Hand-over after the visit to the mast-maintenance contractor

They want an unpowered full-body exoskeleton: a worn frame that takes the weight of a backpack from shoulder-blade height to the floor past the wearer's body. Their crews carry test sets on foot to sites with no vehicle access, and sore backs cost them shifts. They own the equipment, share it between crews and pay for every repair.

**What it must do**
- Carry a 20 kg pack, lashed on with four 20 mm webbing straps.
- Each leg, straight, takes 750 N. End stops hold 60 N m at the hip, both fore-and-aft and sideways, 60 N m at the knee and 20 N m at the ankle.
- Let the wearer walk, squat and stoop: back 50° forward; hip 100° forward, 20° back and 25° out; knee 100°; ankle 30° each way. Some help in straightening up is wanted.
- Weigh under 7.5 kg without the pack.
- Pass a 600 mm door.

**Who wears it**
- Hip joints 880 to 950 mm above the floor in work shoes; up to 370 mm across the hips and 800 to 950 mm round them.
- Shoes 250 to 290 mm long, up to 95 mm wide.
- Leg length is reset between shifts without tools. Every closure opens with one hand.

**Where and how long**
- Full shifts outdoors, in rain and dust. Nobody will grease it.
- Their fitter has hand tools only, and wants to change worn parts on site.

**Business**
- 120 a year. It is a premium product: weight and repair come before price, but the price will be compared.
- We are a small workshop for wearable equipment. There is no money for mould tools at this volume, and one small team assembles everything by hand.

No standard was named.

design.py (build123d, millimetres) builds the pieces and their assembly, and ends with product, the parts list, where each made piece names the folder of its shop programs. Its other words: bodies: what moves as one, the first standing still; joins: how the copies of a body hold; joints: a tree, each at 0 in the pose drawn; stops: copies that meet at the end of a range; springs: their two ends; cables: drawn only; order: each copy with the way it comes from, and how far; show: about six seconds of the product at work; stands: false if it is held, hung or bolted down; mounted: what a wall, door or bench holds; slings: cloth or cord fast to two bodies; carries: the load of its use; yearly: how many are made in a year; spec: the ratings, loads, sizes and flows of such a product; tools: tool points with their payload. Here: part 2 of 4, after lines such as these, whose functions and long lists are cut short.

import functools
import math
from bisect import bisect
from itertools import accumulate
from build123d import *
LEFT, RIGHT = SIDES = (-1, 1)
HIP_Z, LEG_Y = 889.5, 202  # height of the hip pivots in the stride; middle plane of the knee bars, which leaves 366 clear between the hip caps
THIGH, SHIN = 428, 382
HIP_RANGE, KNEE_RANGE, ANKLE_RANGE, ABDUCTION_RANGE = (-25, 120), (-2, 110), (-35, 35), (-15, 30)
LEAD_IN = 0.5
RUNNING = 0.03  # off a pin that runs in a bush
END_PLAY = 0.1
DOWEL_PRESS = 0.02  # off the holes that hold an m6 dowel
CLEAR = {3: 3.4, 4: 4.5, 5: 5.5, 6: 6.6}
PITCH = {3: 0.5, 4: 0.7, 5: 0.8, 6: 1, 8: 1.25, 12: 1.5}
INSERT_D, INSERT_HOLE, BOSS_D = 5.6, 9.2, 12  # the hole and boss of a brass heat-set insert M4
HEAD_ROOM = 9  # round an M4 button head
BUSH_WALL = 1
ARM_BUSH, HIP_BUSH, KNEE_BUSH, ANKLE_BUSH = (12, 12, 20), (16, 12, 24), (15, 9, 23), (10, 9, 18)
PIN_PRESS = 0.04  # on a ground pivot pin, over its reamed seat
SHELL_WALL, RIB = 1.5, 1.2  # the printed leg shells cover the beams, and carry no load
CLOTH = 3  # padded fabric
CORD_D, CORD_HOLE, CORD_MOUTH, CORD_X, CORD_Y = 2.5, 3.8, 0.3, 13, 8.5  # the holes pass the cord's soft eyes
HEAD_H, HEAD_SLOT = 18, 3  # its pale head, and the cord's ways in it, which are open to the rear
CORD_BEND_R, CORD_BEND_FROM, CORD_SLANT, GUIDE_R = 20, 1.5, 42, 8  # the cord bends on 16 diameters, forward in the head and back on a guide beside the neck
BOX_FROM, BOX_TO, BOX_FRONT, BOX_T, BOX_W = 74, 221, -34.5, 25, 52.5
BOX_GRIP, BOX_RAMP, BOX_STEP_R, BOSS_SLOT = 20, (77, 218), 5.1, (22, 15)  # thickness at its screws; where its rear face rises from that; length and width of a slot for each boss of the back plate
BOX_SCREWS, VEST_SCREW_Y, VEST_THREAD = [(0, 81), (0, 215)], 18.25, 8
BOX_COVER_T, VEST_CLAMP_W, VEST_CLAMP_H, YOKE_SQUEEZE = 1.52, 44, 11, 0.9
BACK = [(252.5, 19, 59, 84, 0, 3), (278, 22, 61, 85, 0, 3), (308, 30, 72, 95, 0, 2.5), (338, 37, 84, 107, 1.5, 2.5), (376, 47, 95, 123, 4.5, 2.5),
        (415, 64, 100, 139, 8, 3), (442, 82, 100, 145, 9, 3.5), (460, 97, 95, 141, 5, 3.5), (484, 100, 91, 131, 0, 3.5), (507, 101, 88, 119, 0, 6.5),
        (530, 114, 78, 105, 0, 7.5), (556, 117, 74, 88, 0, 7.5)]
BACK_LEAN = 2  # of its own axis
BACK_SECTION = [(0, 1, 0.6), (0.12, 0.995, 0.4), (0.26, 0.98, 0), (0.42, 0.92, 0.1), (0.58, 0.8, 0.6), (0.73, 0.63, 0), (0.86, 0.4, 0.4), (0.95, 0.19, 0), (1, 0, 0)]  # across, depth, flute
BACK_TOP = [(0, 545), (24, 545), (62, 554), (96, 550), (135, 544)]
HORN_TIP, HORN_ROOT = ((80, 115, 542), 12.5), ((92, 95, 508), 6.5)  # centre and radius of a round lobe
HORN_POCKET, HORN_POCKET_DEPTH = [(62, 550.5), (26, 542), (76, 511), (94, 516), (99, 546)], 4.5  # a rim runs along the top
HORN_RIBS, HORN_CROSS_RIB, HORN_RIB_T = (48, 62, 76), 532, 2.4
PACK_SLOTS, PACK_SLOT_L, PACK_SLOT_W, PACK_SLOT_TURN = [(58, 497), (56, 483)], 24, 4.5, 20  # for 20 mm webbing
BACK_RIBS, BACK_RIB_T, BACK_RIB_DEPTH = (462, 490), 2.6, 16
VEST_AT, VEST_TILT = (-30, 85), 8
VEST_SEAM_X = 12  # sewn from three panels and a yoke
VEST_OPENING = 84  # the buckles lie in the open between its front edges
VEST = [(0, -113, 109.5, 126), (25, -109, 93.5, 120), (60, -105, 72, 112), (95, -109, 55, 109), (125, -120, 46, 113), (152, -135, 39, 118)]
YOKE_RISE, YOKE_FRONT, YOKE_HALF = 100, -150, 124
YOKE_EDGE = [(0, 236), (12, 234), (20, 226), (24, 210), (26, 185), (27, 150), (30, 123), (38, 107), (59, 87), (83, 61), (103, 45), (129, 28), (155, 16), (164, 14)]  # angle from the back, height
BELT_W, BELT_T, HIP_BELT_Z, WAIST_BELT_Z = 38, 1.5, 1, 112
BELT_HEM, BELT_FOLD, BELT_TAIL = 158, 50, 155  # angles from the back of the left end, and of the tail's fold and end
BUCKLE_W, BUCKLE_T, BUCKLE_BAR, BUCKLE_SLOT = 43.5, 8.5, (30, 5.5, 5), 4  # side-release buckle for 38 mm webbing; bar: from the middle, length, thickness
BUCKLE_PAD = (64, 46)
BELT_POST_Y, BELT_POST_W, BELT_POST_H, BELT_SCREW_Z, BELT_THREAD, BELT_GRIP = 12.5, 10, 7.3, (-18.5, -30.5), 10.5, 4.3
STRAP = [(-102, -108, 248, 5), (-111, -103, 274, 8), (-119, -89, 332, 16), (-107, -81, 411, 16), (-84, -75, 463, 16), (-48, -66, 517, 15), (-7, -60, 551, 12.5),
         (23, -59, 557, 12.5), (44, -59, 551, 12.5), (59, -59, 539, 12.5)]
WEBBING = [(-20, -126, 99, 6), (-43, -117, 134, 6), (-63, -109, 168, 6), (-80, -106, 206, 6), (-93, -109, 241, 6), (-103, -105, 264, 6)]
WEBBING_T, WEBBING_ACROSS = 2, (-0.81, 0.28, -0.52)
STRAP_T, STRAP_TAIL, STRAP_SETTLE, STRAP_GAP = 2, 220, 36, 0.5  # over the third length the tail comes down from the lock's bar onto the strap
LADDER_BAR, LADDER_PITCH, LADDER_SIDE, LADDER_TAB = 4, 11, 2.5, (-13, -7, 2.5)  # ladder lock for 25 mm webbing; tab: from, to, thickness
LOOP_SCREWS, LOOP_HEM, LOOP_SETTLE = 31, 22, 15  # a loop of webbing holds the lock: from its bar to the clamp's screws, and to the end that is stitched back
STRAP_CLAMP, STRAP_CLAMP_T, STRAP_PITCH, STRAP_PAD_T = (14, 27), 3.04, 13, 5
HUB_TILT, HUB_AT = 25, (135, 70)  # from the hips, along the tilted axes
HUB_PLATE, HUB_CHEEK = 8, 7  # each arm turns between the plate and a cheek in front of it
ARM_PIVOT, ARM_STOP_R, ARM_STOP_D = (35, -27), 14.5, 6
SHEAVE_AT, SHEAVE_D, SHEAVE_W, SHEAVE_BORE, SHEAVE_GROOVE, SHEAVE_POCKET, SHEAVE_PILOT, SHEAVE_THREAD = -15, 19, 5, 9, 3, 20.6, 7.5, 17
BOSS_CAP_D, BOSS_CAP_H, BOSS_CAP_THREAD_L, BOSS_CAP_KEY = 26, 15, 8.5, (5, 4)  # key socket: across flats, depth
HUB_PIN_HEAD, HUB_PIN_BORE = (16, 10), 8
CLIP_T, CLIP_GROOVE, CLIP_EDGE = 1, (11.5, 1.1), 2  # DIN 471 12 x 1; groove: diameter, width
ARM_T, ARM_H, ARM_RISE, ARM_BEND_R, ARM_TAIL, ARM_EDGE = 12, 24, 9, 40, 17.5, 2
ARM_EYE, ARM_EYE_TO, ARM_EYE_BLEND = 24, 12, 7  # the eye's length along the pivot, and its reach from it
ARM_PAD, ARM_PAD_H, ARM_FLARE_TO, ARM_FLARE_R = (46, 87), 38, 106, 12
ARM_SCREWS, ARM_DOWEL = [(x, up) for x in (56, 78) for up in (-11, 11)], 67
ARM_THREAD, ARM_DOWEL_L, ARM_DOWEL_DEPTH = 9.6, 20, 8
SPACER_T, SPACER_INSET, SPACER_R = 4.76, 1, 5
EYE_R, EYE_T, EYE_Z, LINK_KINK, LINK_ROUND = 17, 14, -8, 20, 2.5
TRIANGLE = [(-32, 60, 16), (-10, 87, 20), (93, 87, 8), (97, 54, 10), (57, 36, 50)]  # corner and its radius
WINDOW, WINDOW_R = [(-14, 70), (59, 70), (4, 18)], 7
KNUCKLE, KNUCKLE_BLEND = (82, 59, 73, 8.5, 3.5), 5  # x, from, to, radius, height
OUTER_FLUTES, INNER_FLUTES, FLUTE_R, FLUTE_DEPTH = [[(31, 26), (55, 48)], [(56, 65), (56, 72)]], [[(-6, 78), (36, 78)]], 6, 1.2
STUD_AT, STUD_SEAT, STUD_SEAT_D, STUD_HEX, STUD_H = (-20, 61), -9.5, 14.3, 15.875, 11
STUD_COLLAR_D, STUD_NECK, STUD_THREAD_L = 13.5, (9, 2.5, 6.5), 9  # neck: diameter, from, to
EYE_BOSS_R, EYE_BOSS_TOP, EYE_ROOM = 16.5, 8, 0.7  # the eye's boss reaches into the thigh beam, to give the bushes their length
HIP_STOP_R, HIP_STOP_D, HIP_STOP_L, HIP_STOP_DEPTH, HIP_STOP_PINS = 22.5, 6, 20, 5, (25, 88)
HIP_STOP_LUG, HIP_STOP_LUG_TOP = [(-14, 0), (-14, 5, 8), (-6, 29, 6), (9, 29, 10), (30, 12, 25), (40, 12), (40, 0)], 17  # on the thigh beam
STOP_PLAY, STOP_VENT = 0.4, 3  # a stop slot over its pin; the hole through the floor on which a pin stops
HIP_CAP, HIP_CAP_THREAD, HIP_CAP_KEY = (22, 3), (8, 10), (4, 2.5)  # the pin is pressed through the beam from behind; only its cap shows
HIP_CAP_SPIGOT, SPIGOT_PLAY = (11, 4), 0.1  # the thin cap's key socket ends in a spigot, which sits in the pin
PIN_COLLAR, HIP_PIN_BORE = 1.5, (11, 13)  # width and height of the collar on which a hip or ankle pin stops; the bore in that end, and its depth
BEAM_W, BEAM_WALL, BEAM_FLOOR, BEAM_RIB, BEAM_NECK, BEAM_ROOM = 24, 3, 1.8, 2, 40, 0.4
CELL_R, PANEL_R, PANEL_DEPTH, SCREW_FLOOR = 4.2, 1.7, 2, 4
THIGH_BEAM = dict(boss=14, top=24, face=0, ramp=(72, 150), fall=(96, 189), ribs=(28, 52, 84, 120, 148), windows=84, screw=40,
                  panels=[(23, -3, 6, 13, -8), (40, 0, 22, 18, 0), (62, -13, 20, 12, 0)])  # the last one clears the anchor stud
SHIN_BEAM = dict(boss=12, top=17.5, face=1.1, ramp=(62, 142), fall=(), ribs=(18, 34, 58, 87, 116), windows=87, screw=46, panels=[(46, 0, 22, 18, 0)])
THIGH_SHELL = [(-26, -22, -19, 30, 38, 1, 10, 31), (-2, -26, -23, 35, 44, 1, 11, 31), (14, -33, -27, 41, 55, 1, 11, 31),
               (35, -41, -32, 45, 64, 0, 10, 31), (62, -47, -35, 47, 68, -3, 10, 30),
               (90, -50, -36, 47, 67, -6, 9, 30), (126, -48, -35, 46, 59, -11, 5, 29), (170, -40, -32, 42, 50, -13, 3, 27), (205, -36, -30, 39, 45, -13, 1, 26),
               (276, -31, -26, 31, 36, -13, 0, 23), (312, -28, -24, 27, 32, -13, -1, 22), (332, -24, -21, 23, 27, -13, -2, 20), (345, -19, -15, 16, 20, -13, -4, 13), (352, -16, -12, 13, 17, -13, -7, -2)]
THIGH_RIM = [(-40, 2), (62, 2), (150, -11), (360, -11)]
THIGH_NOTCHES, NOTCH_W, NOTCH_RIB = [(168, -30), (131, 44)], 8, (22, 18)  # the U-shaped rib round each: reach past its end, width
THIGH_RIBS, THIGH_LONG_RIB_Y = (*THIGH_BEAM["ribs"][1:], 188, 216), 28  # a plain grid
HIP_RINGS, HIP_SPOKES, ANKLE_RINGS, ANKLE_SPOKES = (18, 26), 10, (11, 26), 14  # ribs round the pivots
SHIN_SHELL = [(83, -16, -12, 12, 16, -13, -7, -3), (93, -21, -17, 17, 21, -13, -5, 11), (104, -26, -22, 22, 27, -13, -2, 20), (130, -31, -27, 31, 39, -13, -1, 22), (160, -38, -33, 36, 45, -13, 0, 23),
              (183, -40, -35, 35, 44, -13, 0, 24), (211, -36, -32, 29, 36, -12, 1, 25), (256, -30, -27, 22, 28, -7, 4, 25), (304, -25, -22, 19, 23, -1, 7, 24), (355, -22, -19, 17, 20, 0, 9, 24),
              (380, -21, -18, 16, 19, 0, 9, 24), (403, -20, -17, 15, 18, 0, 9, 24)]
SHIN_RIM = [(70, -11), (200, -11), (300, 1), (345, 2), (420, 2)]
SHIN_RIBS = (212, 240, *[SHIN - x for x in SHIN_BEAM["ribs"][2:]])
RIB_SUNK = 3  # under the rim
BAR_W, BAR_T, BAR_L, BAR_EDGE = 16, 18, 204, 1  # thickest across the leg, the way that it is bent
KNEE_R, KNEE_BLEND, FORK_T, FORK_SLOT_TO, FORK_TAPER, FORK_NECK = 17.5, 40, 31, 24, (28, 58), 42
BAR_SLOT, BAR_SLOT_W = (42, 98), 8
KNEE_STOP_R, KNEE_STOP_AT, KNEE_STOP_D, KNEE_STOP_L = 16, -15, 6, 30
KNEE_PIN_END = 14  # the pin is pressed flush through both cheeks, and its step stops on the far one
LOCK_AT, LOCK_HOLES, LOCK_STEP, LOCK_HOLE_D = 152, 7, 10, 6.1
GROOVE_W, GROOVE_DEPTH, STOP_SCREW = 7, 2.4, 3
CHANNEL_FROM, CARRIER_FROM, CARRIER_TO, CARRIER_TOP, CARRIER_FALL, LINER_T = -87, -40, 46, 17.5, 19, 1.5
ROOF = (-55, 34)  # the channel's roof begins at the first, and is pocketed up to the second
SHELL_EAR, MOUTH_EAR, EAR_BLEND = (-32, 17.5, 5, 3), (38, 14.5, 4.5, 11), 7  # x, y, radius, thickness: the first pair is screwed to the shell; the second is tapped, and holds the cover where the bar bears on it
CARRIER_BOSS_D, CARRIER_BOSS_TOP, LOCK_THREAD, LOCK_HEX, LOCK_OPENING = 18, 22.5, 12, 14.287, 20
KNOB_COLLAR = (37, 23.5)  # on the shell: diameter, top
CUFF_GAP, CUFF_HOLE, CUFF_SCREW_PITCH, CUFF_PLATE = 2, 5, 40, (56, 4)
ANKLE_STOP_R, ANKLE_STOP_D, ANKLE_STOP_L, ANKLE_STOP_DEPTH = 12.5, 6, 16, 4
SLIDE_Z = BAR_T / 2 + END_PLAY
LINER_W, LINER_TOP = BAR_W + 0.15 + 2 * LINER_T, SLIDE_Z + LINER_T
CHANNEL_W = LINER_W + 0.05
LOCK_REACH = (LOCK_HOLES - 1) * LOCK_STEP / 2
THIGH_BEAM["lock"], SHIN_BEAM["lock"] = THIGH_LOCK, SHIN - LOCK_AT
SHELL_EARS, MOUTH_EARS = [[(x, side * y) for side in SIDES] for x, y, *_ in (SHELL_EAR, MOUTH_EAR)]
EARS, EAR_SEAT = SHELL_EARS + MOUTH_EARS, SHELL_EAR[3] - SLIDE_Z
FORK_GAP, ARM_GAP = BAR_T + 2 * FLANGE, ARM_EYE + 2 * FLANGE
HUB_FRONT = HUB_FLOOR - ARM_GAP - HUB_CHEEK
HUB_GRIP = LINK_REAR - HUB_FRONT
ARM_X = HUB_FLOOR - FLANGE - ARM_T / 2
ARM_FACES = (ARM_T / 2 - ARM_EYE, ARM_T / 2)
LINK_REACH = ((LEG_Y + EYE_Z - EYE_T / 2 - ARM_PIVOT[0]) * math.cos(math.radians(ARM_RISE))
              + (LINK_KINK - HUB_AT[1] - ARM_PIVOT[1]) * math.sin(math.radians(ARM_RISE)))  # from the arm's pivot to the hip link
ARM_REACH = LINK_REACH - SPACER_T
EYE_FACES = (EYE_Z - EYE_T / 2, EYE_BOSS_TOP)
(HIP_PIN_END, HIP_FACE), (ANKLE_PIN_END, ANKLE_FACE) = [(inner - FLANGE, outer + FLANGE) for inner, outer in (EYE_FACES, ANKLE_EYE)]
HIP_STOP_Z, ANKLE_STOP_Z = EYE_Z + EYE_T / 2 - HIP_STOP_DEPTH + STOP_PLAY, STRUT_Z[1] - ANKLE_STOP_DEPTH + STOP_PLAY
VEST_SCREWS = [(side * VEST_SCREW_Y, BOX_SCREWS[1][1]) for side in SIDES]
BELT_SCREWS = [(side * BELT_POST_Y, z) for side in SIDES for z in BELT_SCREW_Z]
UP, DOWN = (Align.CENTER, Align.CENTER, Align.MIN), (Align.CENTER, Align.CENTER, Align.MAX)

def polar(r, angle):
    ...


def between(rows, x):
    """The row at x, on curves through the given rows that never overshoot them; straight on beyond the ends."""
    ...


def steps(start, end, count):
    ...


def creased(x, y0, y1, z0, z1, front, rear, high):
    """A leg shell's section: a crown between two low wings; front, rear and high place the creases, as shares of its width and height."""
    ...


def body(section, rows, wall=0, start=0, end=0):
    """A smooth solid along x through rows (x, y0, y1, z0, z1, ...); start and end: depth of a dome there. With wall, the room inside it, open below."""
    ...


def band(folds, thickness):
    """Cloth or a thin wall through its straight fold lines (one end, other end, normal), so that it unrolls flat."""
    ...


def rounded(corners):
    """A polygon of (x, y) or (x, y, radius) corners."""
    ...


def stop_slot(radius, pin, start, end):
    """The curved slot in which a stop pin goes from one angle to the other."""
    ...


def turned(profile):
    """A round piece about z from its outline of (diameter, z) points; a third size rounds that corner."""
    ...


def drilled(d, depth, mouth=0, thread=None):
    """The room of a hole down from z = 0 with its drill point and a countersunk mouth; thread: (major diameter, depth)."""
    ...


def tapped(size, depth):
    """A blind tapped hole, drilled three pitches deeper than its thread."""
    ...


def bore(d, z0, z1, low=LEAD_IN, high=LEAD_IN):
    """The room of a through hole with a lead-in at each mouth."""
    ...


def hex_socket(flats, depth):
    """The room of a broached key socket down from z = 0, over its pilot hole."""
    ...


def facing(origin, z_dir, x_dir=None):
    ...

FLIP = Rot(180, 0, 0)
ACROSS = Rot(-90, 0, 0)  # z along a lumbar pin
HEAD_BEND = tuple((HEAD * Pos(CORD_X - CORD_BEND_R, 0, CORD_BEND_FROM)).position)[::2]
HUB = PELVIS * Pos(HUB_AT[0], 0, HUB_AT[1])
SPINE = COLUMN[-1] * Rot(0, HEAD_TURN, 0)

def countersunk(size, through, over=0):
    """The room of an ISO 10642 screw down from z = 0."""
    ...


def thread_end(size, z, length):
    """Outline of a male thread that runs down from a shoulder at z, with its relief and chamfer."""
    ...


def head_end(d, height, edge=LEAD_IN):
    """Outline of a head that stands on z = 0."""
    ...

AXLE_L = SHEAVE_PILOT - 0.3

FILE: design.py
def make_boss_cap():
    """The hub's round boss: it covers the sheave and is its axle, whose end sits in a pilot of the hub."""
    axle = SHEAVE_BORE - 0.05
    with BuildPart() as cap:
        add(turned([*head_end(BOSS_CAP_D, BOSS_CAP_H, 2.5), (axle, 0), (axle, -AXLE_L), *thread_end(6, -AXLE_L, BOSS_CAP_THREAD_L)]))
        add(Pos(0, 0, BOSS_CAP_H) * hex_socket(*BOSS_CAP_KEY), mode=Mode.SUBTRACT)
    return cap.part


CLIP_Z = -HUB_GRIP - END_PLAY - CLIP_GROOVE[1]
HUB_PIN_SEAT, HUB_PIN_BORED = HUB_PLATE - LEAD_IN, HUB_PIN_HEAD[1] / 2 + CLIP_EDGE - CLIP_Z


def make_hub_pin():
    """Pressed into the hub's plate up to its head; its end lies in the cheek, and takes a circlip."""
    seat, run, (groove, width), end = ARM_BUSH[0] + PIN_PRESS, ARM_BUSH[0] - RUNNING, CLIP_GROOVE, CLIP_Z - CLIP_EDGE
    with BuildPart() as pin:
        add(turned([*head_end(*HUB_PIN_HEAD, 1.5), (seat, 0), (seat, -HUB_PIN_SEAT), (run, -HUB_PIN_SEAT), (run, CLIP_Z + width), (groove, CLIP_Z + width), (groove, CLIP_Z), (run, CLIP_Z),
                    (run, end + LEAD_IN), (run - 2 * LEAD_IN, end), (0, end)]))
        add(Pos(0, 0, end) * FLIP * drilled(HUB_PIN_BORE, HUB_PIN_BORED), mode=Mode.SUBTRACT)
    return pin.part


def screw_cap(head, thread, key, spigot=None):
    """It seats on the end of its pin, and leaves the joint its end play."""
    pilot = [(spigot[0], 0), (spigot[0], -spigot[1])] if spigot else []
    with BuildPart() as cap:
        add(turned([*head_end(*head), *pilot, *thread_end(thread[0], -spigot[1] if spigot else 0, thread[1])]))
        add(Pos(0, 0, head[1]) * hex_socket(*key), mode=Mode.SUBTRACT)
    return cap.part


def on_arm(x):
    """The arm's y at a distance from the hip pivot along the abduction axis."""
    return x - HUB_AT[0] - ARM_X


def arm_outline():
    inner, half, end = ARM_REACH - ARM_T, ARM_T / 2, on_arm(ARM_PAD[0])
    return rounded([(-ARM_TAIL, half), (-ARM_TAIL, ARM_FACES[0]), (ARM_EYE_TO, ARM_FACES[0], 2.5), (ARM_EYE_TO, -half, ARM_EYE_BLEND), (inner, -half, ARM_BEND_R - half),
                    (inner, end, 3), (ARM_REACH, end, 3), (ARM_REACH, half, ARM_BEND_R + half)])


def arm_side():
    """Seen along the arm: y, z."""
    upper = [(ARM_T, ARM_H / 2), (on_arm(ARM_FLARE_TO), ARM_H / 2, ARM_FLARE_R), (on_arm(ARM_PAD[1]), ARM_PAD_H / 2, ARM_FLARE_R), (on_arm(0), ARM_PAD_H / 2)]
    return rounded(upper + [(y, -z, *radius) for y, z, *radius in upper[::-1]])


def arm_notch():
    sweep = (ABDUCTION_RANGE[1] - ABDUCTION_RANGE[0]) / 2
    with BuildSketch() as notch:
        add(stop_slot(ARM_STOP_R, ARM_STOP_D, 180 - sweep, 180 + sweep))
        with Locations((-ARM_TAIL, 0)):
            Rectangle(2 * (ARM_TAIL - ARM_STOP_R) + 2, 2 * polar(ARM_STOP_R, sweep)[1] + 1)
    return notch.sketch


@functools.cache
def arm_form():
    with BuildPart() as arm:
        extrude(arm_outline(), ARM_PAD_H, both=True)
        extrude(Plane.YZ * arm_side(), 2 * ARM_REACH, both=True, mode=Mode.INTERSECT)
        walls = [f for f in arm.faces() if abs(f.normal_at().Z) < 0.01 and f.center().X > 0.1 - ARM_TAIL]
        fillet([e for f in walls for e in f.edges() if abs(e.tangent_at(0.5).Z) < 0.9], ARM_EDGE)
    return arm.part


def make_pelvic_arm():
    """x outward from its pivot, y along the pivot; the same piece, turned over, on either side."""
    with BuildPart() as arm:
        add(arm_form())
        add(ACROSS * bore(ARM_BUSH[0] + 2 * BUSH_WALL, *ARM_FACES), mode=Mode.SUBTRACT)
        extrude(Plane.XZ * arm_notch(), ARM_EYE, both=True, mode=Mode.SUBTRACT)
        with Locations(*[facing((ARM_REACH - ARM_T, on_arm(x), up), (-1, 0, 0)) for x, up in ARM_SCREWS]):
            add(countersunk(5, ARM_T), mode=Mode.SUBTRACT)
        with Locations(facing((ARM_REACH, on_arm(ARM_DOWEL), 0), (1, 0, 0))):
            add(drilled(5, ARM_DOWEL_DEPTH, 0.3), mode=Mode.SUBTRACT)
    return arm.part


def make_width_spacer():
    """About the dowel."""
    with BuildPart() as spacer:
        with BuildSketch():
            RectangleRounded(2 * (ARM_PAD[1] - ARM_DOWEL - SPACER_INSET), ARM_PAD_H - 2 * SPACER_INSET, SPACER_R)
            with Locations(*[(x - ARM_DOWEL, up) for x, up in ARM_SCREWS]):
                Circle(CLEAR[5] / 2, mode=Mode.SUBTRACT)
            Circle(CLEAR[5] / 2, mode=Mode.SUBTRACT)
        extrude(amount=SPACER_T)
    return spacer.part


LINK_INSIDE = Pos(0, LINK_KINK, EYE_Z - EYE_T / 2) * Rot(-ARM_RISE, 0, 0)  # the leaning face that the spacer lies on
ARM_LINE = (HUB_AT[1] + ARM_PIVOT[1] + polar(LINK_REACH, ARM_RISE)[1] - LINK_KINK) / math.cos(math.radians(ARM_RISE))
HIP_STOP_ENDS = (270 - HUB_TILT - HIP_RANGE[1] + HIP_STOP_PINS[0], 270 - HUB_TILT - HIP_RANGE[0] + HIP_STOP_PINS[1])


def hip_stop_room():
    """Where the stop pins swing round the eye's boss."""
    with BuildSketch() as room:
        for radius in (HIP_STOP_R, EYE_BOSS_R + (HIP_STOP_D + STOP_PLAY) / 2):
            add(stop_slot(radius, HIP_STOP_D, *HIP_STOP_ENDS))
    return room.sketch


def triangle_outline():
    def tangent(x, y, way):
        return polar(EYE_R, math.degrees(math.atan2(y, x) + way * math.acos(EYE_R / math.hypot(x, y))))

    with BuildSketch() as flat:
        add(rounded([tangent(*TRIANGLE[0][:2], 1), *TRIANGLE, tangent(*TRIANGLE[-1][:2], -1)]))
        Circle(EYE_R)
        add(rounded([(*corner, WINDOW_R) for corner in WINDOW]), mode=Mode.SUBTRACT)
    return flat.sketch


def capsule(start, end, radius, height):
    """A round-ended rod along the hip link's leaning plane, its axis at a height over the inner face."""
    a, b = [(LINK_INSIDE * Pos(x, (y - LINK_KINK - height * math.sin(math.radians(ARM_RISE))) / math.cos(math.radians(ARM_RISE)), height)).position for x, y in (start, end)]
    with BuildPart() as rod:
        with BuildSketch(Plane.XZ):
            with Locations((0, (b - a).length / 2)):
                SlotCenterToCenter((b - a).length, 2 * radius, rotation=90)
            split(bisect_by=Plane.YZ)
        revolve(axis=Axis.Z)
    seam = (LINK_INSIDE * Pos(0, 0, 1)).position - LINK_INSIDE.position
    return facing(a, b - a, seam * (-1 if 0 < height < EYE_T or height < 0 else 1)) * rod.part


@functools.cache
def hip_link_form():
    """The sculpted link before its holes."""
    inside, lean, top = EYE_Z - EYE_T / 2, math.tan(math.radians(ARM_RISE)), TRIANGLE[1][1] + 10
    kink = LINK_KINK + EYE_T * math.tan(math.radians(ARM_RISE / 2))
    section = rounded([(-2 * EYE_R, inside), (LINK_KINK, inside, 16), (top, inside - (top - LINK_KINK) * lean),
                       (top, inside + EYE_T - (top - kink) * lean), (kink, inside + EYE_T, 16 + EYE_T), (-2 * EYE_R, inside + EYE_T)])
    x, low, high, radius, proud = KNUCKLE
    with BuildPart() as link:
        extrude(triangle_outline(), 60, both=True)
        extrude(Plane.YZ * section, 150, both=True, mode=Mode.INTERSECT)
        walls = [f for f in link.faces() if abs(f.normal_at().Z) < 0.01]
        fillet([e for f in walls for e in f.edges() if abs(e.tangent_at(0.5).Z) < 0.9], LINK_ROUND)
        add(capsule((x, low), (x, high), radius, EYE_T + proud - radius))
        leaning = link.faces().filter_by(lambda f: f.geom_type == GeomType.PLANE and 0.9 < f.normal_at().Z < 0.99).sort_by(SortBy.AREA)[-1]
        fillet(leaning.inner_wires().sort_by(Axis.X)[-1].edges(), KNUCKLE_BLEND)
        add([capsule(*flute, FLUTE_R, EYE_T + FLUTE_R - FLUTE_DEPTH) for flute in OUTER_FLUTES], mode=Mode.SUBTRACT)
        add([capsule(*flute, FLUTE_R, FLUTE_DEPTH - FLUTE_R) for flute in INNER_FLUTES], mode=Mode.SUBTRACT)
        with Locations((0, 0, EYE_Z)):
            Cylinder(EYE_BOSS_R, EYE_BOSS_TOP - EYE_Z, align=UP)
    return link.part

@functools.cache
def make_left_hip_link():
    """x along the abduction axis, y up, z outward, about the hip pivot."""
    with BuildPart() as link:
        add(hip_link_form())
        add(bore(HIP_BUSH[0] + 2 * BUSH_WALL, *EYE_FACES), mode=Mode.SUBTRACT)
        extrude(Plane.XY.offset(EYE_Z + EYE_T / 2) * hip_stop_room(), -HIP_STOP_DEPTH, mode=Mode.SUBTRACT)
        with Locations((*STUD_AT, STUD_SEAT)):
            Cylinder(STUD_SEAT_D / 2, 20, align=UP, mode=Mode.SUBTRACT)
            Cylinder(6 / 2, 20, align=DOWN, mode=Mode.SUBTRACT)
        with Locations(*[LINK_INSIDE * Pos(x, ARM_LINE + up, 0) * FLIP for x, up in ARM_SCREWS]):
            add(tapped(5, ARM_THREAD), mode=Mode.SUBTRACT)
        with Locations(LINK_INSIDE * Pos(ARM_DOWEL, ARM_LINE, 0) * FLIP):
            add(drilled(5, ARM_DOWEL_DEPTH, 0.3), mode=Mode.SUBTRACT)
    return link.part


def make_right_hip_link():
    return mirror(make_left_hip_link(), about=Plane.YZ)


def make_anchor_stud():
    """Takes the loop of an elastic assist band, which is an accessory."""
    neck, foot, head = STUD_NECK
    with BuildPart() as stud:
        with BuildSketch(Plane.XY.offset(-10)):
            RegularPolygon(STUD_HEX / 2, 6, major_radius=False)
        extrude(amount=STUD_H + 10)
        add(turned([(0, STUD_H), (STUD_HEX - 1, STUD_H), (STUD_HEX + 3, STUD_H - 2), (STUD_HEX + 3, head), (neck, head), (neck, foot), (STUD_COLLAR_D, foot), (STUD_COLLAR_D, 0),
                    *thread_end(6, 0, STUD_THREAD_L)]), mode=Mode.INTERSECT)
    return stud.part


def pin_thread(thread, spigot=None):
    """How deep a pin is tapped for its cap."""
    return (spigot[1] if spigot else 0) + thread[1] + 1.5 * PITCH[thread[0]]


def journal(d, end, face, top, thread, spigot=None):
    """A pin that is pressed through the whole boss of its beam, from top to face, and stands out to end, where it is tapped for its cap; z as in the beam."""
    collar, seat, run = d + 2 * PIN_COLLAR, d + PIN_PRESS, d - RUNNING
    with BuildPart() as pin:
        add(turned([*[(x, top + z) for x, z in head_end(collar, PIN_COLLAR)], (seat, top), (seat, face + LEAD_IN), (run, face + LEAD_IN), (run, end + 0.3), (run - 0.6, end), (0, end)]))
        with Locations(Pos(0, 0, end) * FLIP):
            add(tapped(thread[0], pin_thread(thread, spigot)), mode=Mode.SUBTRACT)
            if spigot:
                Cylinder((spigot[0] + SPIGOT_PLAY) / 2, spigot[1] + 2 * SPIGOT_PLAY, align=DOWN, mode=Mode.SUBTRACT)
    return pin.part


def make_hip_pin():
    with BuildPart() as pin:
        add(journal(HIP_BUSH[0], HIP_PIN_END, HIP_FACE, THIGH_BEAM["top"], HIP_CAP_THREAD, HIP_CAP_SPIGOT))
        add(Pos(0, 0, THIGH_BEAM["top"] + PIN_COLLAR) * drilled(*HIP_PIN_BORE), mode=Mode.SUBTRACT)
    return pin.part


def make_hip_cap():
    return screw_cap(HIP_CAP, HIP_CAP_THREAD, HIP_CAP_KEY, HIP_CAP_SPIGOT)


# ---------------------------------------------------------------- back plate, vest and straps

def back_section(z, inset):
    """The back plate across at a height over the hips: its outside, or with inset (None: the wall) a surface under that, which runs on to the front."""
    _, half, edge, crown, flutes, wall = between(BACK, z)
    right = [Vector(edge + (crown - edge) * depth - flutes * flute, half * across, z) for across, depth, flute in BACK_SECTION]
    points = [Vector(p.X, -p.Y, z) for p in right[:0:-1]] + right
    if inset != 0:
        lean = math.hypot(1, between(BACK, z + 1)[3] - crown)
        ways = [(points[min(k + 1, len(points) - 1)] - points[max(k - 1, 0)]).normalized() for k in range(len(points))]
        points = [p + Vector(-way.Y * lean, way.X, 0) * (inset or wall) for p, way in zip(points, ways)]
        points[0], points[-1] = points[0] - ways[0] * 6, points[-1] + ways[-1] * 6
    return Wire([Edge.make_spline(points, parameters=list(range(len(points)))), Edge.make_line(points[-1], points[0])])


def back_body(inset=0, start=None):
    past = 2 * (inset != 0)
    return Solid.make_loft([back_section(z, inset) for z in steps(start or BACK[0][0] - past, BACK[-1][0] + past, 11 if start else 30)])


BACK_FRAME = Pos(0, 0, HIP_Z)
BOX_SEATS = [BACK_FRAME.inverse() * SPINE * facing((BOX_FRONT + BOX_GRIP, y, z), (-1, 0, 0)) for y, z in BOX_SCREWS]


def ribbon_line(rows):
    """The middle line of a strap's inner face through rows of (x, y, z, half width), and how far along it each row lies."""
    run = [0, *accumulate(math.dist(a[:3], b[:3]) for a, b in zip(rows, rows[1:]))]
    return Edge.make_spline([Vector(p[:3]) for p in rows], parameters=run), run


def ribbon_folds(rows, across, count):
    """Parallel fold lines of a strap's inner face."""
    (line, run), across = ribbon_line(rows), Vector(across).normalized()
    half = lambda t: across * between([(s / run[-1], p[3]) for s, p in zip(run, rows)], t)[1]
    return [(line @ t - half(t), line @ t + half(t), (line % t).cross(across).normalized()) for t in steps(0, 1, count)]


LADDER_TURN = LADDER_BAR / 2 + 0.1  # inner radius round a bar of the ladder lock


def turn_folds(a, b, out, radius, thickness, hand, count):
    """Cloth that lies on the fold from a to b doubles back round a bar on its far side, which is toward out."""
    normals = [out.rotate(Axis((0, 0, 0), b - a), hand * angle) for angle in steps(0, 180, count)]
    return [(a + (out - n) * (radius + thickness), b + (out - n) * (radius + thickness), n) for n in normals]


def doubled(rows, thickness, tail, settle, count):
    """The folds of a ribbon's three stretches: up to a bar of the ladder lock, round it, and back over itself as a tail."""
    (line, _), folds, across = ribbon_line(rows), ribbon_folds(rows, (0, 1, 0), 5 * count), Vector(0, 1, 0)
    turn = turn_folds(*folds[-1], LADDER_TURN, thickness, -1, count)

    def on_tail(back):
        t, lift = 1 - back / line.length, (1 + math.cos(math.pi * min(back / settle, 1))) / 2
        return line @ t + (line % t).cross(across).normalized() * (2 * thickness + STRAP_GAP + (2 * LADDER_TURN - STRAP_GAP) * lift)

    half = across * rows[-1][3]
    return folds, turn, [turn[-1], *[(on_tail(back) - half, on_tail(back) + half, (on_tail(back + 0.1) - on_tail(back - 0.1)).cross(across).normalized()) for back in steps(0, tail, 4 * count)[1:]]]


@functools.cache
def strap_runs(count=12):
    return doubled(STRAP, STRAP_T, STRAP_TAIL, STRAP_SETTLE, count)


def webbing_folds(count=18):
    return ribbon_folds(WEBBING, WEBBING_ACROSS, count)


def ladder_place(side):
    """The middle of the bar that a strap turns round; x runs on toward the back plate, and z points away from the wearer."""
    *_, out = ribbon_folds(STRAP, (0, 1, 0), 1)[-1]
    x, y, z, _ = STRAP[-1]
    return facing((x, -side * y, z), out, (out.Z, 0, -out.X)) * Pos(0, 0, STRAP_T + LADDER_TURN)


LOOP_SEAT = Pos(LADDER_PITCH + LOOP_SCREWS, 0, BELT_T + LADDER_TURN) * FLIP  # from the ladder lock; z points at the wearer
LOOP_HOLES = [LOOP_SEAT * Pos(0, side * STRAP_PITCH / 2) for side in SIDES]


def loop_runs(count=6):
    """From the clamp to the ladder lock's second bar, about the lock."""
    ends = (LOOP_SEAT.position.X + STRAP_CLAMP[0] / 2, LADDER_PITCH)
    return doubled([(x, 0, LOOP_SEAT.position.Z, STRAP[-1][3]) for x in steps(*ends, 2)], BELT_T, LOOP_HEM, LOOP_SETTLE, count)


STRAP_SEATS = [ladder_place(side) * LOOP_SEAT for side in SIDES]
STRAP_SCREWS = [ladder_place(side) * hole for side in SIDES for hole in LOOP_HOLES]
CORD_ENTRIES = [BACK_FRAME.inverse() * SPINE * Pos(HEAD_BEND[0], side * CORD_Y, HEAD_BEND[1]) * Rot(0, -CORD_SLANT, 0) * Pos(CORD_BEND_R, 0) for side in SIDES]


def make_back_plate():
    both = lambda points: [[(side * y, z) for y, z in points] for side in SIDES]
    with BuildPart() as room:
        add(back_body(None))
        with Locations(*BOX_SEATS):
            Cylinder(BOSS_D / 2 + 1, 40, align=DOWN, mode=Mode.SUBTRACT)
        with Locations(*STRAP_SEATS):
            Box(*STRAP_CLAMP, 40, align=DOWN, mode=Mode.SUBTRACT)
        for z in BACK_RIBS:
            with Locations((between(BACK, z)[3] - BACK_RIB_DEPTH, 0, z)):
                Box(60, 260, BACK_RIB_T, align=(Align.MIN, Align.CENTER, Align.CENTER), mode=Mode.SUBTRACT)
        with BuildSketch(Plane.XZ):
            add(rounded([*[(between(BACK, z)[3] - BACK_RIB_DEPTH + 1, z) for z in BACK_RIBS], *[(160, z) for z in BACK_RIBS[::-1]]]))
        extrude(amount=BACK_RIB_T / 2, both=True, mode=Mode.SUBTRACT)
    with BuildPart() as pockets:
        with BuildSketch(Plane.YZ.offset(60)):
            for outline in both(HORN_POCKET):
                add(rounded(outline))
            with Locations(*[(side * y, HORN_CROSS_RIB) for y in HORN_RIBS for side in SIDES]):
                Rectangle(HORN_RIB_T, 60, mode=Mode.SUBTRACT)
            with Locations(*[(side * HORN_RIBS[1], HORN_CROSS_RIB) for side in SIDES]):
                Rectangle(HORN_RIBS[-1] - HORN_RIBS[0], HORN_RIB_T, mode=Mode.SUBTRACT)
        extrude(amount=80)
        with BuildSketch(Plane.XZ):
            Polygon((0, 500), (80, 500), (60, 560), (0, 560), align=None)
        extrude(amount=150, both=True, mode=Mode.SUBTRACT)
        add(back_body(HORN_POCKET_DEPTH, 500), mode=Mode.SUBTRACT)
    with BuildPart() as plate:
        add(back_body())
        add(room.part, mode=Mode.SUBTRACT)
        add(pockets.part, mode=Mode.SUBTRACT)
        left, right = both(BACK_TOP)
        extrude(Plane.YZ * rounded([*left[:0:-1], *right[1:], (right[-1][0], 600), (left[-1][0], 600)]), 200, dir=(1, 0, 0), mode=Mode.SUBTRACT)
        add([horn(side) for side in SIDES])
        with BuildSketch(Plane.YZ.offset(90)):
            for side in SIDES:
                with Locations(*[(side * y, z) for y, z in PACK_SLOTS]):
                    RectangleRounded(PACK_SLOT_L, PACK_SLOT_W, 1.5, rotation=-side * PACK_SLOT_TURN)
        extrude(amount=60, mode=Mode.SUBTRACT)
        with Locations(*STRAP_SEATS):
            Box(*STRAP_CLAMP, INSERT_HOLE, align=DOWN)
        with Locations(*BOX_SEATS, *STRAP_SCREWS):
            Cylinder(INSERT_D / 2, INSERT_HOLE, align=DOWN, mode=Mode.SUBTRACT)
        with Locations(*CORD_ENTRIES):
            Cylinder(CORD_HOLE / 2, 2 * HEAD_H, align=UP, mode=Mode.SUBTRACT)
    with BuildPart() as upright:
        add(Rot(0, -BACK_LEAN, 0) * plate.part)
    return upright.part


def horn(side):
    """A drop-shaped lobe at an upper corner, which keeps a pack's strap from slipping off."""
    (root, small), (tip, large) = [(Vector(x, side * y, z), radius) for (x, y, z), radius in (HORN_ROOT, HORN_TIP)]
    length = (tip - root).length
    flank = -math.degrees(math.asin((large - small) / length))
    with BuildPart() as lobe:
        with BuildSketch(Plane.XZ):
            with BuildLine():
                low, high = CenterArc((0, 0), small, -90, 90 + flank), CenterArc((0, length), large, flank, 90 - flank)
                Line(low @ 1, high @ 0)
                Line(high @ 1, low @ 0)
            make_face()
        revolve(axis=Axis.Z)
    return facing(root, tip - root, (tip - root).cross(Vector(0, side, 0)) * side) * lobe.part


def on_oval(front, rear, half, angle):
    """The point of an ellipse whose normal points at this angle from the back, and how far out its tangent lies."""
    (c, s), a = polar(1, angle), (rear - front) / 2
    reach = math.hypot(a * c, half * s)
    return (front + a + a * a * c / reach, half * half * s / reach), (front + a) * c + reach


def vest_fold(z, angle):
    """A point of the waist's inside, and the normal there."""
    (x, y), _ = on_oval(*between(VEST, z)[1:], angle)
    above, below = [on_oval(*between(VEST, z + dz)[1:], angle)[1] for dz in (0.5, -0.5)]
    return Vector(x, y, z), Vector(*polar(1, angle), below - above).normalized()


def vest_body(thickness, middle):
    """The half of the waist about an angle from the back, so much over its inside; it runs on past its rims and its two ends."""
    wires, on = [], Vector(*polar(thickness - 25, middle), 0)
    for z in steps(-16, VEST_H + 16, 13):
        points = [p + Vector(n.X, n.Y, 0) * (thickness / (1 - n.Z * n.Z)) for p, n in (vest_fold(z, angle) for angle in steps(middle - 90, middle + 90, 18))]
        past = [points[-1], points[-1] + on, points[0] + on, points[0]]
        wires.append(Wire([Edge.make_spline(points, parameters=steps(0, 1, 18)), *(Edge.make_line(a, b) for a, b in zip(past, past[1:]))]))
    return Solid.make_loft(wires)


VEST_FRAME = Pos(VEST_AT[0], 0, HIP_Z + VEST_AT[1]) * Rot(0, VEST_TILT, 0)
VEST_H = VEST[-1][0]


def vest_panel(middle, y, align):
    with BuildPart() as panel:
        add(vest_body(CLOTH, middle))
        with Locations((VEST_SEAM_X, y, 0)):
            Box(200, 300, VEST_H, align=(*align, Align.MIN), mode=Mode.INTERSECT)
        add(vest_body(0, middle), mode=Mode.SUBTRACT)
    return panel.solid()


HUB_FACE = HUB * facing((HUB_FRONT, 0, 0), (-1, 0, 0), (0, -1, 0))  # z toward the wearer
BELT_PLATE = HUB_FACE * Pos(0, 0, BELT_POST_H + BELT_GRIP)
BELT_HOLES = [VEST_FRAME.inverse() * BELT_PLATE * Pos(*at) for at in BELT_SCREWS]


def make_vest_back():
    with BuildPart() as back:
        add(vest_panel(0, 0, (Align.MIN, Align.CENTER)))
        with Locations(*BELT_HOLES):
            Cylinder(CUFF_HOLE / 2, 6 * CLOTH, mode=Mode.SUBTRACT)
    return back.part


@functools.cache
def make_right_vest_panel():
    return vest_panel(90, VEST_OPENING / 2, (Align.MAX, Align.MIN))


def make_left_vest_panel():
    return mirror(make_right_vest_panel(), about=Plane.XZ)


BELT_TURN = BUCKLE_BAR[2] / 2 + 0.1  # inner radius round a buckle's bar


def belt_fold(z, angle, under):
    """A fold line of a belt whose lower edge is at z, so far under the vest's inside; its normal points at the wearer."""
    foot, middle, top = [Vector(between(VEST, height)[1:]) for height in steps(z, z + BELT_W, 2)]
    (low, near), (high, far) = [on_oval(*(middle + (top - foot) * (way / 2)), angle) for way in SIDES]
    normal = -Vector(*polar(1, angle), (near - far) / BELT_W).normalized()
    a, b = Vector(*low, z), Vector(*high, z + BELT_W)
    return *[(a + b + (b - a).normalized() * (way * BELT_W)) / 2 + normal * under for way in SIDES], normal


def buckle_angle(z):
    """Where a belt meets the bar of its buckle, from the back."""
    return between([(max(end.Y for end in belt_fold(z, angle, -BELT_TURN)[:2]), angle) for angle in steps(180, 150, 6)], BUCKLE_BAR[0])[1]


def belt_runs(z, count=12):
    """The folds of a belt's seven stretches: its left end, the turn round a bar of the buckle, the way round the body, the turn round the other bar, and the tail with its fold."""
    front, layer = buckle_angle(z), 2 * BELT_TURN + BELT_T
    turned_over = lambda a, b, normal: (a, b, -normal)
    outside = lambda start, end, over: [belt_fold(z, angle, -over) for angle in steps(start, end, count)]

    def end(side, last):
        """Round a bar, and back along the outside of the vest."""
        turn = turn_folds(*turned_over(*belt_fold(z, side * front, BELT_T)), BELT_TURN, BELT_T, -side, count)
        return [(a + n * BELT_T, b + n * BELT_T, -n) for a, b, n in turn], [turned_over(*fold) for fold in outside(side * front, side * last, 2 * BELT_TURN)]

    bar, tail = end(RIGHT, BELT_FOLD)
    return [*[run[::-1] for run in end(LEFT, BELT_HEM)[::-1]], [belt_fold(z, angle, 0) for angle in steps(-front, front, 4 * count)], bar, tail,
            turn_folds(*tail[-1], BELT_TURN, BELT_T, RIGHT, count), outside(BELT_FOLD, BELT_TAIL, 2 * layer)]


def belt(z, holes=()):
    with BuildPart() as piece:
        add([band(folds, BELT_T) for folds in belt_runs(z)])
        for hole in holes:
            with Locations(hole):
                Cylinder(CUFF_HOLE / 2, 4 * CLOTH, mode=Mode.SUBTRACT)
    return piece.part


def make_hip_belt():
    return belt(HIP_BELT_Z, BELT_HOLES)


def make_waist_belt():
    return belt(WAIST_BELT_Z)


def buckle_place(z):
    """x along the belt, z away from the wearer."""
    a, b, _ = belt_fold(z, buckle_angle(z), -BELT_TURN)
    return VEST_FRAME * facing(((a.X + b.X) / 2, 0, (a.Z + b.Z) / 2), (a.Z - b.Z, 0, b.X - a.X), (0, 1, 0))


def make_buckle_pad():
    """Lies between a buckle and the belly."""
    with BuildPart() as pad:
        with BuildSketch(Plane.XY.offset(-BUCKLE_T / 2 - CLOTH)):
            RectangleRounded(*BUCKLE_PAD, 4)
        extrude(amount=CLOTH)
    return pad.part


BOX_FACE = SPINE * facing((BOX_FRONT, 0, 0), (-1, 0, 0), (0, -1, 0))  # z toward the wearer
YOKE_SCREWS, YOKE_RELIEFS = [[VEST_FRAME.inverse() * BOX_FACE * Pos(*at, BOX_COVER_T) for at in screws] for screws in (VEST_SCREWS, BOX_SCREWS)]


@functools.cache
def yoke_folds(count=70):
    """The yoke stands on the waist panels and leans back to lie on the spring cover."""
    seat, rear = YOKE_SCREWS[0].position, VEST[-1][2]
    upper = (YOKE_FRONT, rear + (seat.X + YOKE_SQUEEZE - CLOTH - rear) * YOKE_RISE / (seat.Z - VEST_H), YOKE_HALF)
    edge = [(-angle, high) for angle, high in YOKE_EDGE[:0:-1]] + YOKE_EDGE
    run = [0, *accumulate(math.hypot(2 * (b[0] - a[0]), (b[1] - a[1]) / 2) for a, b in zip(edge, edge[1:]))]
    folds = []
    for s in steps(0, run[-1], count):
        _, angle, high = between([(r, *e) for r, e in zip(run, edge)], s)
        (low, near), (top, far) = on_oval(*VEST[-1][1:], angle), on_oval(*upper, angle)
        foot = Vector(*low, VEST_H)
        folds.append((foot, foot + (Vector(*top, VEST_H + YOKE_RISE) - foot) * (high / YOKE_RISE), Vector(*polar(1, angle), (near - far) / YOKE_RISE).normalized()))
    return folds


def square_to_yoke(point):
    *_, normal = min(yoke_folds(), key=lambda fold: (point - fold[0]).cross((fold[1] - fold[0]).normalized()).length)
    return facing(point, normal)


def make_vest_yoke():
    with BuildPart() as yoke:
        add(band(yoke_folds(), CLOTH))
        with Locations(*[square_to_yoke(screw.position) for screw in YOKE_SCREWS]):
            Cylinder(CUFF_HOLE / 2, 4 * CLOTH, mode=Mode.SUBTRACT)
        with Locations(*YOKE_RELIEFS):
            Cylinder(HEAD_ROOM / 2, 6 * CLOTH, mode=Mode.SUBTRACT)
    return yoke.part


@functools.cache
def make_left_strap():
    with BuildPart() as strap:
        add([band(folds, STRAP_T) for folds in strap_runs()])
    return strap.part


def make_right_strap():
    return mirror(make_left_strap(), about=Plane.XZ)


def make_strap_loop():
    with BuildPart() as loop:
        add([band(folds, BELT_T) for folds in loop_runs()])
        with Locations(*LOOP_HOLES):
            Cylinder(CLEAR[4] / 2, 4 * BELT_T, mode=Mode.SUBTRACT)
    return loop.part


def make_strap_clamp():
    with BuildPart() as clamp:
        with BuildSketch():
            RectangleRounded(*STRAP_CLAMP, 3)
        extrude(amount=STRAP_CLAMP_T)
        with Locations(*[(0, side * STRAP_PITCH / 2, STRAP_CLAMP_T) for side in SIDES]):
            add(countersunk(4, STRAP_CLAMP_T), mode=Mode.SUBTRACT)
    return clamp.part


def make_strap_pad():
    with BuildPart() as pad:
        with BuildSketch():
            RectangleRounded(*[size + 2 for size in STRAP_CLAMP], 4)
        extrude(amount=STRAP_PAD_T)
    return pad.part


def make_left_webbing():
    with BuildPart() as webbing:
        add(band(webbing_folds(), WEBBING_T))
    return webbing.part


def make_right_webbing():
    return mirror(make_left_webbing(), about=Plane.XZ)


# ---------------------------------------------------------------- leg beams and their shells

def outset(outline, margin):
    with BuildSketch() as flat:
        add(outline)
        if margin:
            offset(amount=margin)
    return flat.sketch


def both_sides(half):
    """An outline that is symmetric about x, from its corners on one side."""
    return rounded(half + [(x, -y, *radius) for x, y, *radius in half[::-1]])


def beam_outline(beam):
    boss = beam["boss"]
    return both_sides([(-boss, boss, boss - 1), *[(BEAM_NECK, BEAM_W / 2)] * (boss > BEAM_W / 2), (beam["lock"] + CARRIER_TO, BEAM_W / 2)])


def ear_outline(beam, ear):
    """A pair of ears, with flanks that blend into the beam's sides."""
    x, y, radius, _ = ear
    foot = radius + (y + radius - BEAM_W / 2) / 2
    ends = [x - foot - EAR_BLEND, min(x + foot + EAR_BLEND, CARRIER_TO)]
    far = [(x + foot, BEAM_W / 2, EAR_BLEND)] * (ends[1] < CARRIER_TO)
    half = [(ends[0], BEAM_W / 2), (x - foot, BEAM_W / 2, EAR_BLEND), (x - radius, y + radius, radius), (x + radius, y + radius, radius), *far, (ends[1], BEAM_W / 2)]
    return Pos(beam["lock"], 0) * both_sides(half)


def beam_edges(beam):
    """Its face toward the leg and its top, seen from the side."""
    start, end, (high, low) = -2 * beam["boss"], beam["lock"] + CARRIER_TO, beam["ramp"]
    face = [(start, beam["face"]), (high, beam["face"]), (low, -SLIDE_Z), (end, -SLIDE_Z)]
    top = [(start, beam["top"]), *zip(beam["fall"], (beam["top"], CARRIER_TOP)), (beam["lock"] + CARRIER_FALL, CARRIER_TOP), (end, LINER_TOP + BEAM_FLOOR)]
    return face, top


def beam_form(beam, lug=None, margin=0):
    """A beam's outside; with a margin, its room in the shell, which is open toward the leg."""
    (face, top), base = beam_edges(beam), -2 * SLIDE_Z
    if margin:
        top = [(x + margin, z + margin) for x, z in top]
        face = [(top[0][0], base), (top[-1][0], base)]
    layers = [(beam_outline(beam), beam["top"] + 1), (ear_outline(beam, SHELL_EAR), EAR_SEAT), (ear_outline(beam, MOUTH_EAR), MOUTH_EAR[3] - SLIDE_Z + margin)]
    with BuildPart() as form:
        for outline, height in layers + ([(rounded(lug), HIP_STOP_LUG_TOP + margin)] if lug else []):
            extrude(Plane.XY.offset(base) * outset(outline, margin), height - base)
        extrude(Plane.XZ * rounded(face + top[::-1]), 2 * BEAM_W, both=True, mode=Mode.INTERSECT)
        with Locations((beam["lock"], 0)):
            Cylinder(CARRIER_BOSS_D / 2, CARRIER_BOSS_TOP, align=UP)
    return form.part


def cell(start, end, width):
    with BuildSketch() as flat:
        with Locations(((start + end) / 2, 0)):
            RectangleRounded(end - start, width, CELL_R)
    return flat.sketch


def screw_seat(beam):
    """Where the shell's boss stands on the beam."""
    return beam["screw"], 0, beam["face"] + PANEL_DEPTH + SCREW_FLOOR


def beam_pockets(beam):
    """The pockets that are open toward the leg and those that are open outward, each as its outline and the height of its floor; and the windows."""
    lock, beside, roof = beam["lock"], CARRIER_BOSS_D / 2 + BEAM_RIB, LINER_TOP + BEAM_FLOOR
    inner = [(cell(lock + CHANNEL_FROM, lock + CARRIER_TO + 2 * CELL_R, CHANNEL_W), LINER_TOP)]
    outer = [(cell(lock + start, lock + end, CHANNEL_W), roof) for start, end in ((CHANNEL_FROM, -beside), (beside, ROOF[1]))]
    windows = [cell(lock + CHANNEL_FROM, lock + ROOF[0], CHANNEL_W)]
    ribs = [*beam["ribs"], lock + CHANNEL_FROM - BEAM_RIB / 2]
    for start, end in zip(ribs, ribs[1:]):
        outline = cell(start + BEAM_RIB / 2, end - BEAM_RIB / 2, BEAM_W - 2 * BEAM_WALL)
        if start >= beam["windows"]:
            windows.append(outline)
        elif start < beam["screw"] < end:
            outer.append((outline, screw_seat(beam)[2]))
        else:
            inner.append((outline, beam["top"] - BEAM_FLOOR))
    return inner, outer, windows


def beam_panels(beam):
    with BuildSketch() as flat:
        for x, y, length, width, turn in beam["panels"]:
            with Locations((x, y)):
                RectangleRounded(length, width, PANEL_R, rotation=turn)
    return flat.sketch


def leg_beam(beam, blank, pin_d, thrust, stops, stop_d, stop_top):
    """thrust: the height of the face on which the bush's flange runs; stop_top: that of the floor on which the stop pins stand."""
    (inner, outer, windows), face = beam_pockets(beam), beam["face"]
    with BuildPart() as piece:
        add(blank)
        for pockets, way in ((inner, -1), (outer, 1)):
            for outline, floor in pockets:
                extrude(Plane.XY.offset(floor) * outline, way * 2 * BEAM_W, mode=Mode.SUBTRACT)
        for outline in windows:
            extrude(outline, 2 * BEAM_W, both=True, mode=Mode.SUBTRACT)
        extrude(Plane.XY.offset(face) * beam_panels(beam), PANEL_DEPTH, mode=Mode.SUBTRACT)
        add(Pos(beam["screw"], 0, face + PANEL_DEPTH) * FLIP * countersunk(4, SCREW_FLOOR), mode=Mode.SUBTRACT)
        add(bore(pin_d, thrust, beam["top"], 0.3), mode=Mode.SUBTRACT)
        with Locations(*stops):
            add(bore(stop_d - DOWEL_PRESS, face, stop_top, 0.3, 0), mode=Mode.SUBTRACT)
            Hole(STOP_VENT / 2, 2 * BEAM_W)
        with Locations((beam["lock"], 0)):
            Hole(LOCK_THREAD / 2, 2 * BEAM_W)
            with Locations(*SHELL_EARS):
                Hole(CLEAR[4] / 2, BAR_T)
            with Locations(*MOUTH_EARS):
                Hole(4 / 2, BAR_T)  # tapped
    return piece.part


HIP_STOP_HOLES, ANKLE_STOP_HOLES = [polar(HIP_STOP_R, angle) for angle in HIP_STOP_PINS], [(ANKLE_STOP_R, 0)]

@functools.cache
def make_left_thigh_beam():
    with BuildPart() as blank:
        add(beam_form(THIGH_BEAM, HIP_STOP_LUG))
        with Locations((0, 0, HIP_FACE)):
            Cylinder(EYE_BOSS_R + EYE_ROOM, 2 * HIP_FACE, align=DOWN, mode=Mode.SUBTRACT)
    return leg_beam(THIGH_BEAM, blank.part, HIP_BUSH[0], HIP_FACE, HIP_STOP_HOLES, HIP_STOP_D, HIP_STOP_Z + HIP_STOP_L)


def make_right_thigh_beam():
    return mirror(make_left_thigh_beam(), about=Plane.XZ)


def make_shin_beam():
    return leg_beam(SHIN_BEAM, beam_form(SHIN_BEAM), ANKLE_BUSH[0], ANKLE_FACE, ANKLE_STOP_HOLES, ANKLE_STOP_D, ANKLE_STOP_Z + ANKLE_STOP_L)


def leg_shell(rows, domes, rim, ribs, beam, place, pin_d, lug=None):
    """A crowned spine on a flatter wing, open and ribbed toward the leg, on three screws; ribs: their plan; place: where its beam lies."""
    under_rim = lambda sunk: Plane.XZ * rounded([*[(x, z + sunk) for x, z in rim], (rim[-1][0], -30), (rim[0][0], -30)])
    lock, post = place * Pos(beam["lock"], 0), place * Pos(*screw_seat(beam))
    seats = [post, *[lock * Pos(*at, EAR_SEAT) for at in SHELL_EARS]]
    rows = [(x, y0, y1, z0, z1, (a - y0) / (y1 - y0), (y1 - b) / (y1 - y0), (crease - z0) / (z1 - z0)) for x, y0, a, b, y1, z0, crease, z1 in rows]
    with BuildPart() as grid:
        extrude(Plane.XY.offset(-20) * ribs, 60)
        extrude(under_rim(RIB_SUNK), 110, both=True, mode=Mode.SUBTRACT)
        with Locations(*seats):
            Cylinder(BOSS_D / 2, 40, align=UP)
    with BuildPart() as room:
        add(body(creased, rows, SHELL_WALL, *domes))
        add(grid.part, mode=Mode.SUBTRACT)
    with BuildPart() as bed:
        add(place * beam_form(beam, lug, BEAM_ROOM))
        with Locations(place):
            Cylinder(pin_d / 2 + PIN_COLLAR + BEAM_ROOM, beam["top"] + PIN_COLLAR + BEAM_ROOM, align=UP)
        with Locations(lock):
            Cylinder(LOCK_OPENING / 2, 40, align=UP)
            with Locations((CARRIER_TO, 0, -20)):
                Box(2 * CARRIER_TO, CHANNEL_W + 2, 20 + BAR_T / 2 + 1, align=UP)  # the bar's way
        with Locations(post):
            Cylinder(BOSS_D / 2, 40, align=UP, mode=Mode.SUBTRACT)
    with BuildPart() as shell:
        add(body(creased, rows, 0, *domes))
        with Locations(lock):
            Cylinder(KNOB_COLLAR[0] / 2, KNOB_COLLAR[1], align=UP)
        add(room.part, mode=Mode.SUBTRACT)
        extrude(under_rim(0), 110, both=True, mode=Mode.SUBTRACT)
        add(bed.part, mode=Mode.SUBTRACT)
        with Locations(*seats):
            Cylinder(INSERT_D / 2, INSERT_HOLE, align=UP, mode=Mode.SUBTRACT)
    return shell.part


def rib_wheel(rings, spokes):
    """Half rings of rib toward +x of a pivot, with spokes between them."""
    with BuildSketch() as wheel:
        for radius in rings[::-1]:
            Circle(radius + RIB)
            Circle(radius, mode=Mode.SUBTRACT)
        with PolarLocations((sum(rings) + RIB) / 2, spokes):
            Rectangle(rings[1] - rings[0], RIB)
        Rectangle(60, 80, align=(Align.MAX, Align.CENTER), mode=Mode.SUBTRACT)
    return wheel.sketch


@functools.cache
def make_left_thigh_shell():
    notches = [(x, y + math.copysign(20, y)) for x, y in THIGH_NOTCHES]
    with BuildSketch() as ribs:
        with Locations(*notches):
            SlotOverall(40 + 2 * NOTCH_RIB[0], NOTCH_RIB[1], rotation=90)
            SlotOverall(40 + 2 * (NOTCH_RIB[0] - RIB), NOTCH_RIB[1] - 2 * RIB, rotation=90, mode=Mode.SUBTRACT)
        add(rib_wheel(HIP_RINGS, HIP_SPOKES))
        with Locations(*[(x, 0) for x in THIGH_RIBS]):
            Rectangle(RIB, 200)
        with Locations(*[(HIP_RINGS[1], side * THIGH_LONG_RIB_Y) for side in SIDES]):
            Rectangle(THIGH_RIBS[3] - HIP_RINGS[1], RIB, align=(Align.MIN, Align.CENTER))
    with BuildPart() as shell:
        add(leg_shell(THIGH_SHELL, (20, 0), THIGH_RIM, ribs.sketch, THIGH_BEAM, Location(), HIP_BUSH[0], HIP_STOP_LUG))
        with BuildSketch(Plane.XY.offset(-20)):
            with Locations(*notches):
                SlotOverall(40, NOTCH_W, rotation=90)
        extrude(amount=60, mode=Mode.SUBTRACT)
    return shell.part


def make_right_thigh_shell():
    return mirror(make_left_thigh_shell(), about=Plane.XZ)


IN_SHIN = Pos(SHIN, 0) * Rot(0, 0, 180)  # the shin beam, seen from the knee


@functools.cache
def make_left_shin_shell():
    with BuildSketch() as ribs:
        with Locations(*[(x, 0) for x in SHIN_RIBS]):
            Rectangle(RIB, 200)
        add(IN_SHIN * rib_wheel(ANKLE_RINGS, ANKLE_SPOKES))
    return leg_shell(SHIN_SHELL, (0, 15), SHIN_RIM, ribs.sketch, SHIN_BEAM, IN_SHIN, ANKLE_BUSH[0])


def make_right_shin_shell():
    return mirror(make_left_shin_shell(), about=Plane.XZ)


# ---------------------------------------------------------------- knee bars, their slides and locks

LOCK_STATIONS = [LOCK_AT + (k - (LOCK_HOLES - 1) / 2) * LOCK_STEP for k in range(LOCK_HOLES)]


def bar_groove(way):
    """It leads the lock pin from hole to hole; on the other face the stop screw runs in it."""
    with BuildSketch() as groove:
        with Locations((way * LOCK_AT, 0)):
            SlotCenterToCenter(2 * LOCK_REACH, GROOVE_W)
    return groove.sketch


def with_lock_holes(blank, way):
    with BuildPart() as bar:
        add(blank)
        for face in SIDES:
            extrude(Plane.XY.offset(face * BAR_T / 2) * bar_groove(way), -face * GROOVE_DEPTH, mode=Mode.SUBTRACT)
        with Locations(*[(way * x, 0) for x in LOCK_STATIONS]):
            Hole(LOCK_HOLE_D / 2, BAR_T)
    return bar.part


def upper_bar_outline():
    with BuildSketch() as flat:
        add(rounded([(0, BAR_W / 2), (-BAR_L, BAR_W / 2, 4), (-BAR_L, -BAR_W / 2, 4), (0, -BAR_W / 2)]))
        Circle(KNEE_R)
        fillet(flat.vertices().filter_by(lambda v: -KNEE_R < v.X < 0), KNEE_BLEND / 2)
    return flat.sketch


def upper_bar_slot():
    with BuildSketch() as slot:
        with Locations((-sum(BAR_SLOT) / 2, 0)):
            SlotCenterToCenter(BAR_SLOT[1] - BAR_SLOT[0], BAR_SLOT_W)
    return slot.sketch


def knee_notch():
    return stop_slot(KNEE_STOP_R, KNEE_STOP_D, *[KNEE_STOP_AT + end for end in KNEE_RANGE])


def make_upper_knee_bar():
    with BuildPart() as bar:
        extrude(upper_bar_outline(), BAR_T / 2, both=True)
        chamfer(bar.edges().filter_by(Plane.XY), BAR_EDGE)
        extrude(upper_bar_slot(), BAR_T, both=True, mode=Mode.SUBTRACT)
        extrude(knee_notch(), BAR_T, both=True, mode=Mode.SUBTRACT)
        add(bore(KNEE_BUSH[0] + 2 * BUSH_WALL, -BAR_T / 2, BAR_T / 2), mode=Mode.SUBTRACT)
    return with_lock_holes(bar.part, -1)


def lower_bar_outline():
    x, y = polar(KNEE_R, math.degrees(math.atan2(BAR_W / 2, FORK_NECK) + math.acos(KNEE_R / math.hypot(FORK_NECK, BAR_W / 2))))
    with BuildSketch() as flat:
        add(rounded([(x, -y), (FORK_NECK, -BAR_W / 2, KNEE_BLEND), (BAR_L, -BAR_W / 2, 4), (BAR_L, BAR_W / 2, 4), (FORK_NECK, BAR_W / 2, KNEE_BLEND), (x, y)]))
        Circle(KNEE_R)
    return flat.sketch


def lower_bar_side():
    upper = [(-2 * KNEE_R, FORK_T / 2), (FORK_TAPER[0], FORK_T / 2, 30), (FORK_TAPER[1], BAR_T / 2, 30), (BAR_L + 5, BAR_T / 2)]
    return rounded(upper + [(x, -z, *radius) for x, z, *radius in upper[::-1]])


@functools.cache
def lower_bar_form():
    with BuildPart() as bar:
        extrude(lower_bar_outline(), FORK_T, both=True)
        extrude(Plane.XZ * lower_bar_side(), 2 * KNEE_R, both=True, mode=Mode.INTERSECT)
        walls = [f for f in bar.faces() if abs(f.normal_at().Z) < 0.01]
        chamfer([e for f in walls for e in f.edges() if abs(e.tangent_at(0.5).Z) < 0.9], BAR_EDGE)
    return bar.part


def make_lower_knee_bar():
    with BuildPart() as bar:
        add(lower_bar_form())
        Box(2 * FORK_SLOT_TO, 3 * KNEE_R, FORK_GAP, mode=Mode.SUBTRACT)
        add(bore(KNEE_BUSH[0], 0, FORK_T / 2, 0, 0.3), mode=Mode.SUBTRACT)
        Hole(KNEE_PIN_END / 2, FORK_T)
        with Locations(polar(KNEE_STOP_R, KNEE_STOP_AT)):
            add(bore(KNEE_STOP_D - DOWEL_PRESS, -FORK_T / 2, FORK_T / 2, 0.3, 0.3), mode=Mode.SUBTRACT)
    return with_lock_holes(bar.part, 1)


def make_knee_pin():
    """Solid, and tight in the whole thickness of both cheeks."""
    seat, run, end, face, cheek = KNEE_BUSH[0] + PIN_PRESS, KNEE_BUSH[0] - RUNNING, KNEE_PIN_END + PIN_PRESS, FORK_T / 2, FORK_GAP / 2
    return turned([(0, face), (seat - 0.6, face), (seat, face - 0.3), (seat, cheek), (run, cheek), (run, -cheek), (end, -cheek), (end, LEAD_IN - face), (end - 2 * LEAD_IN, -face), (0, -face)])
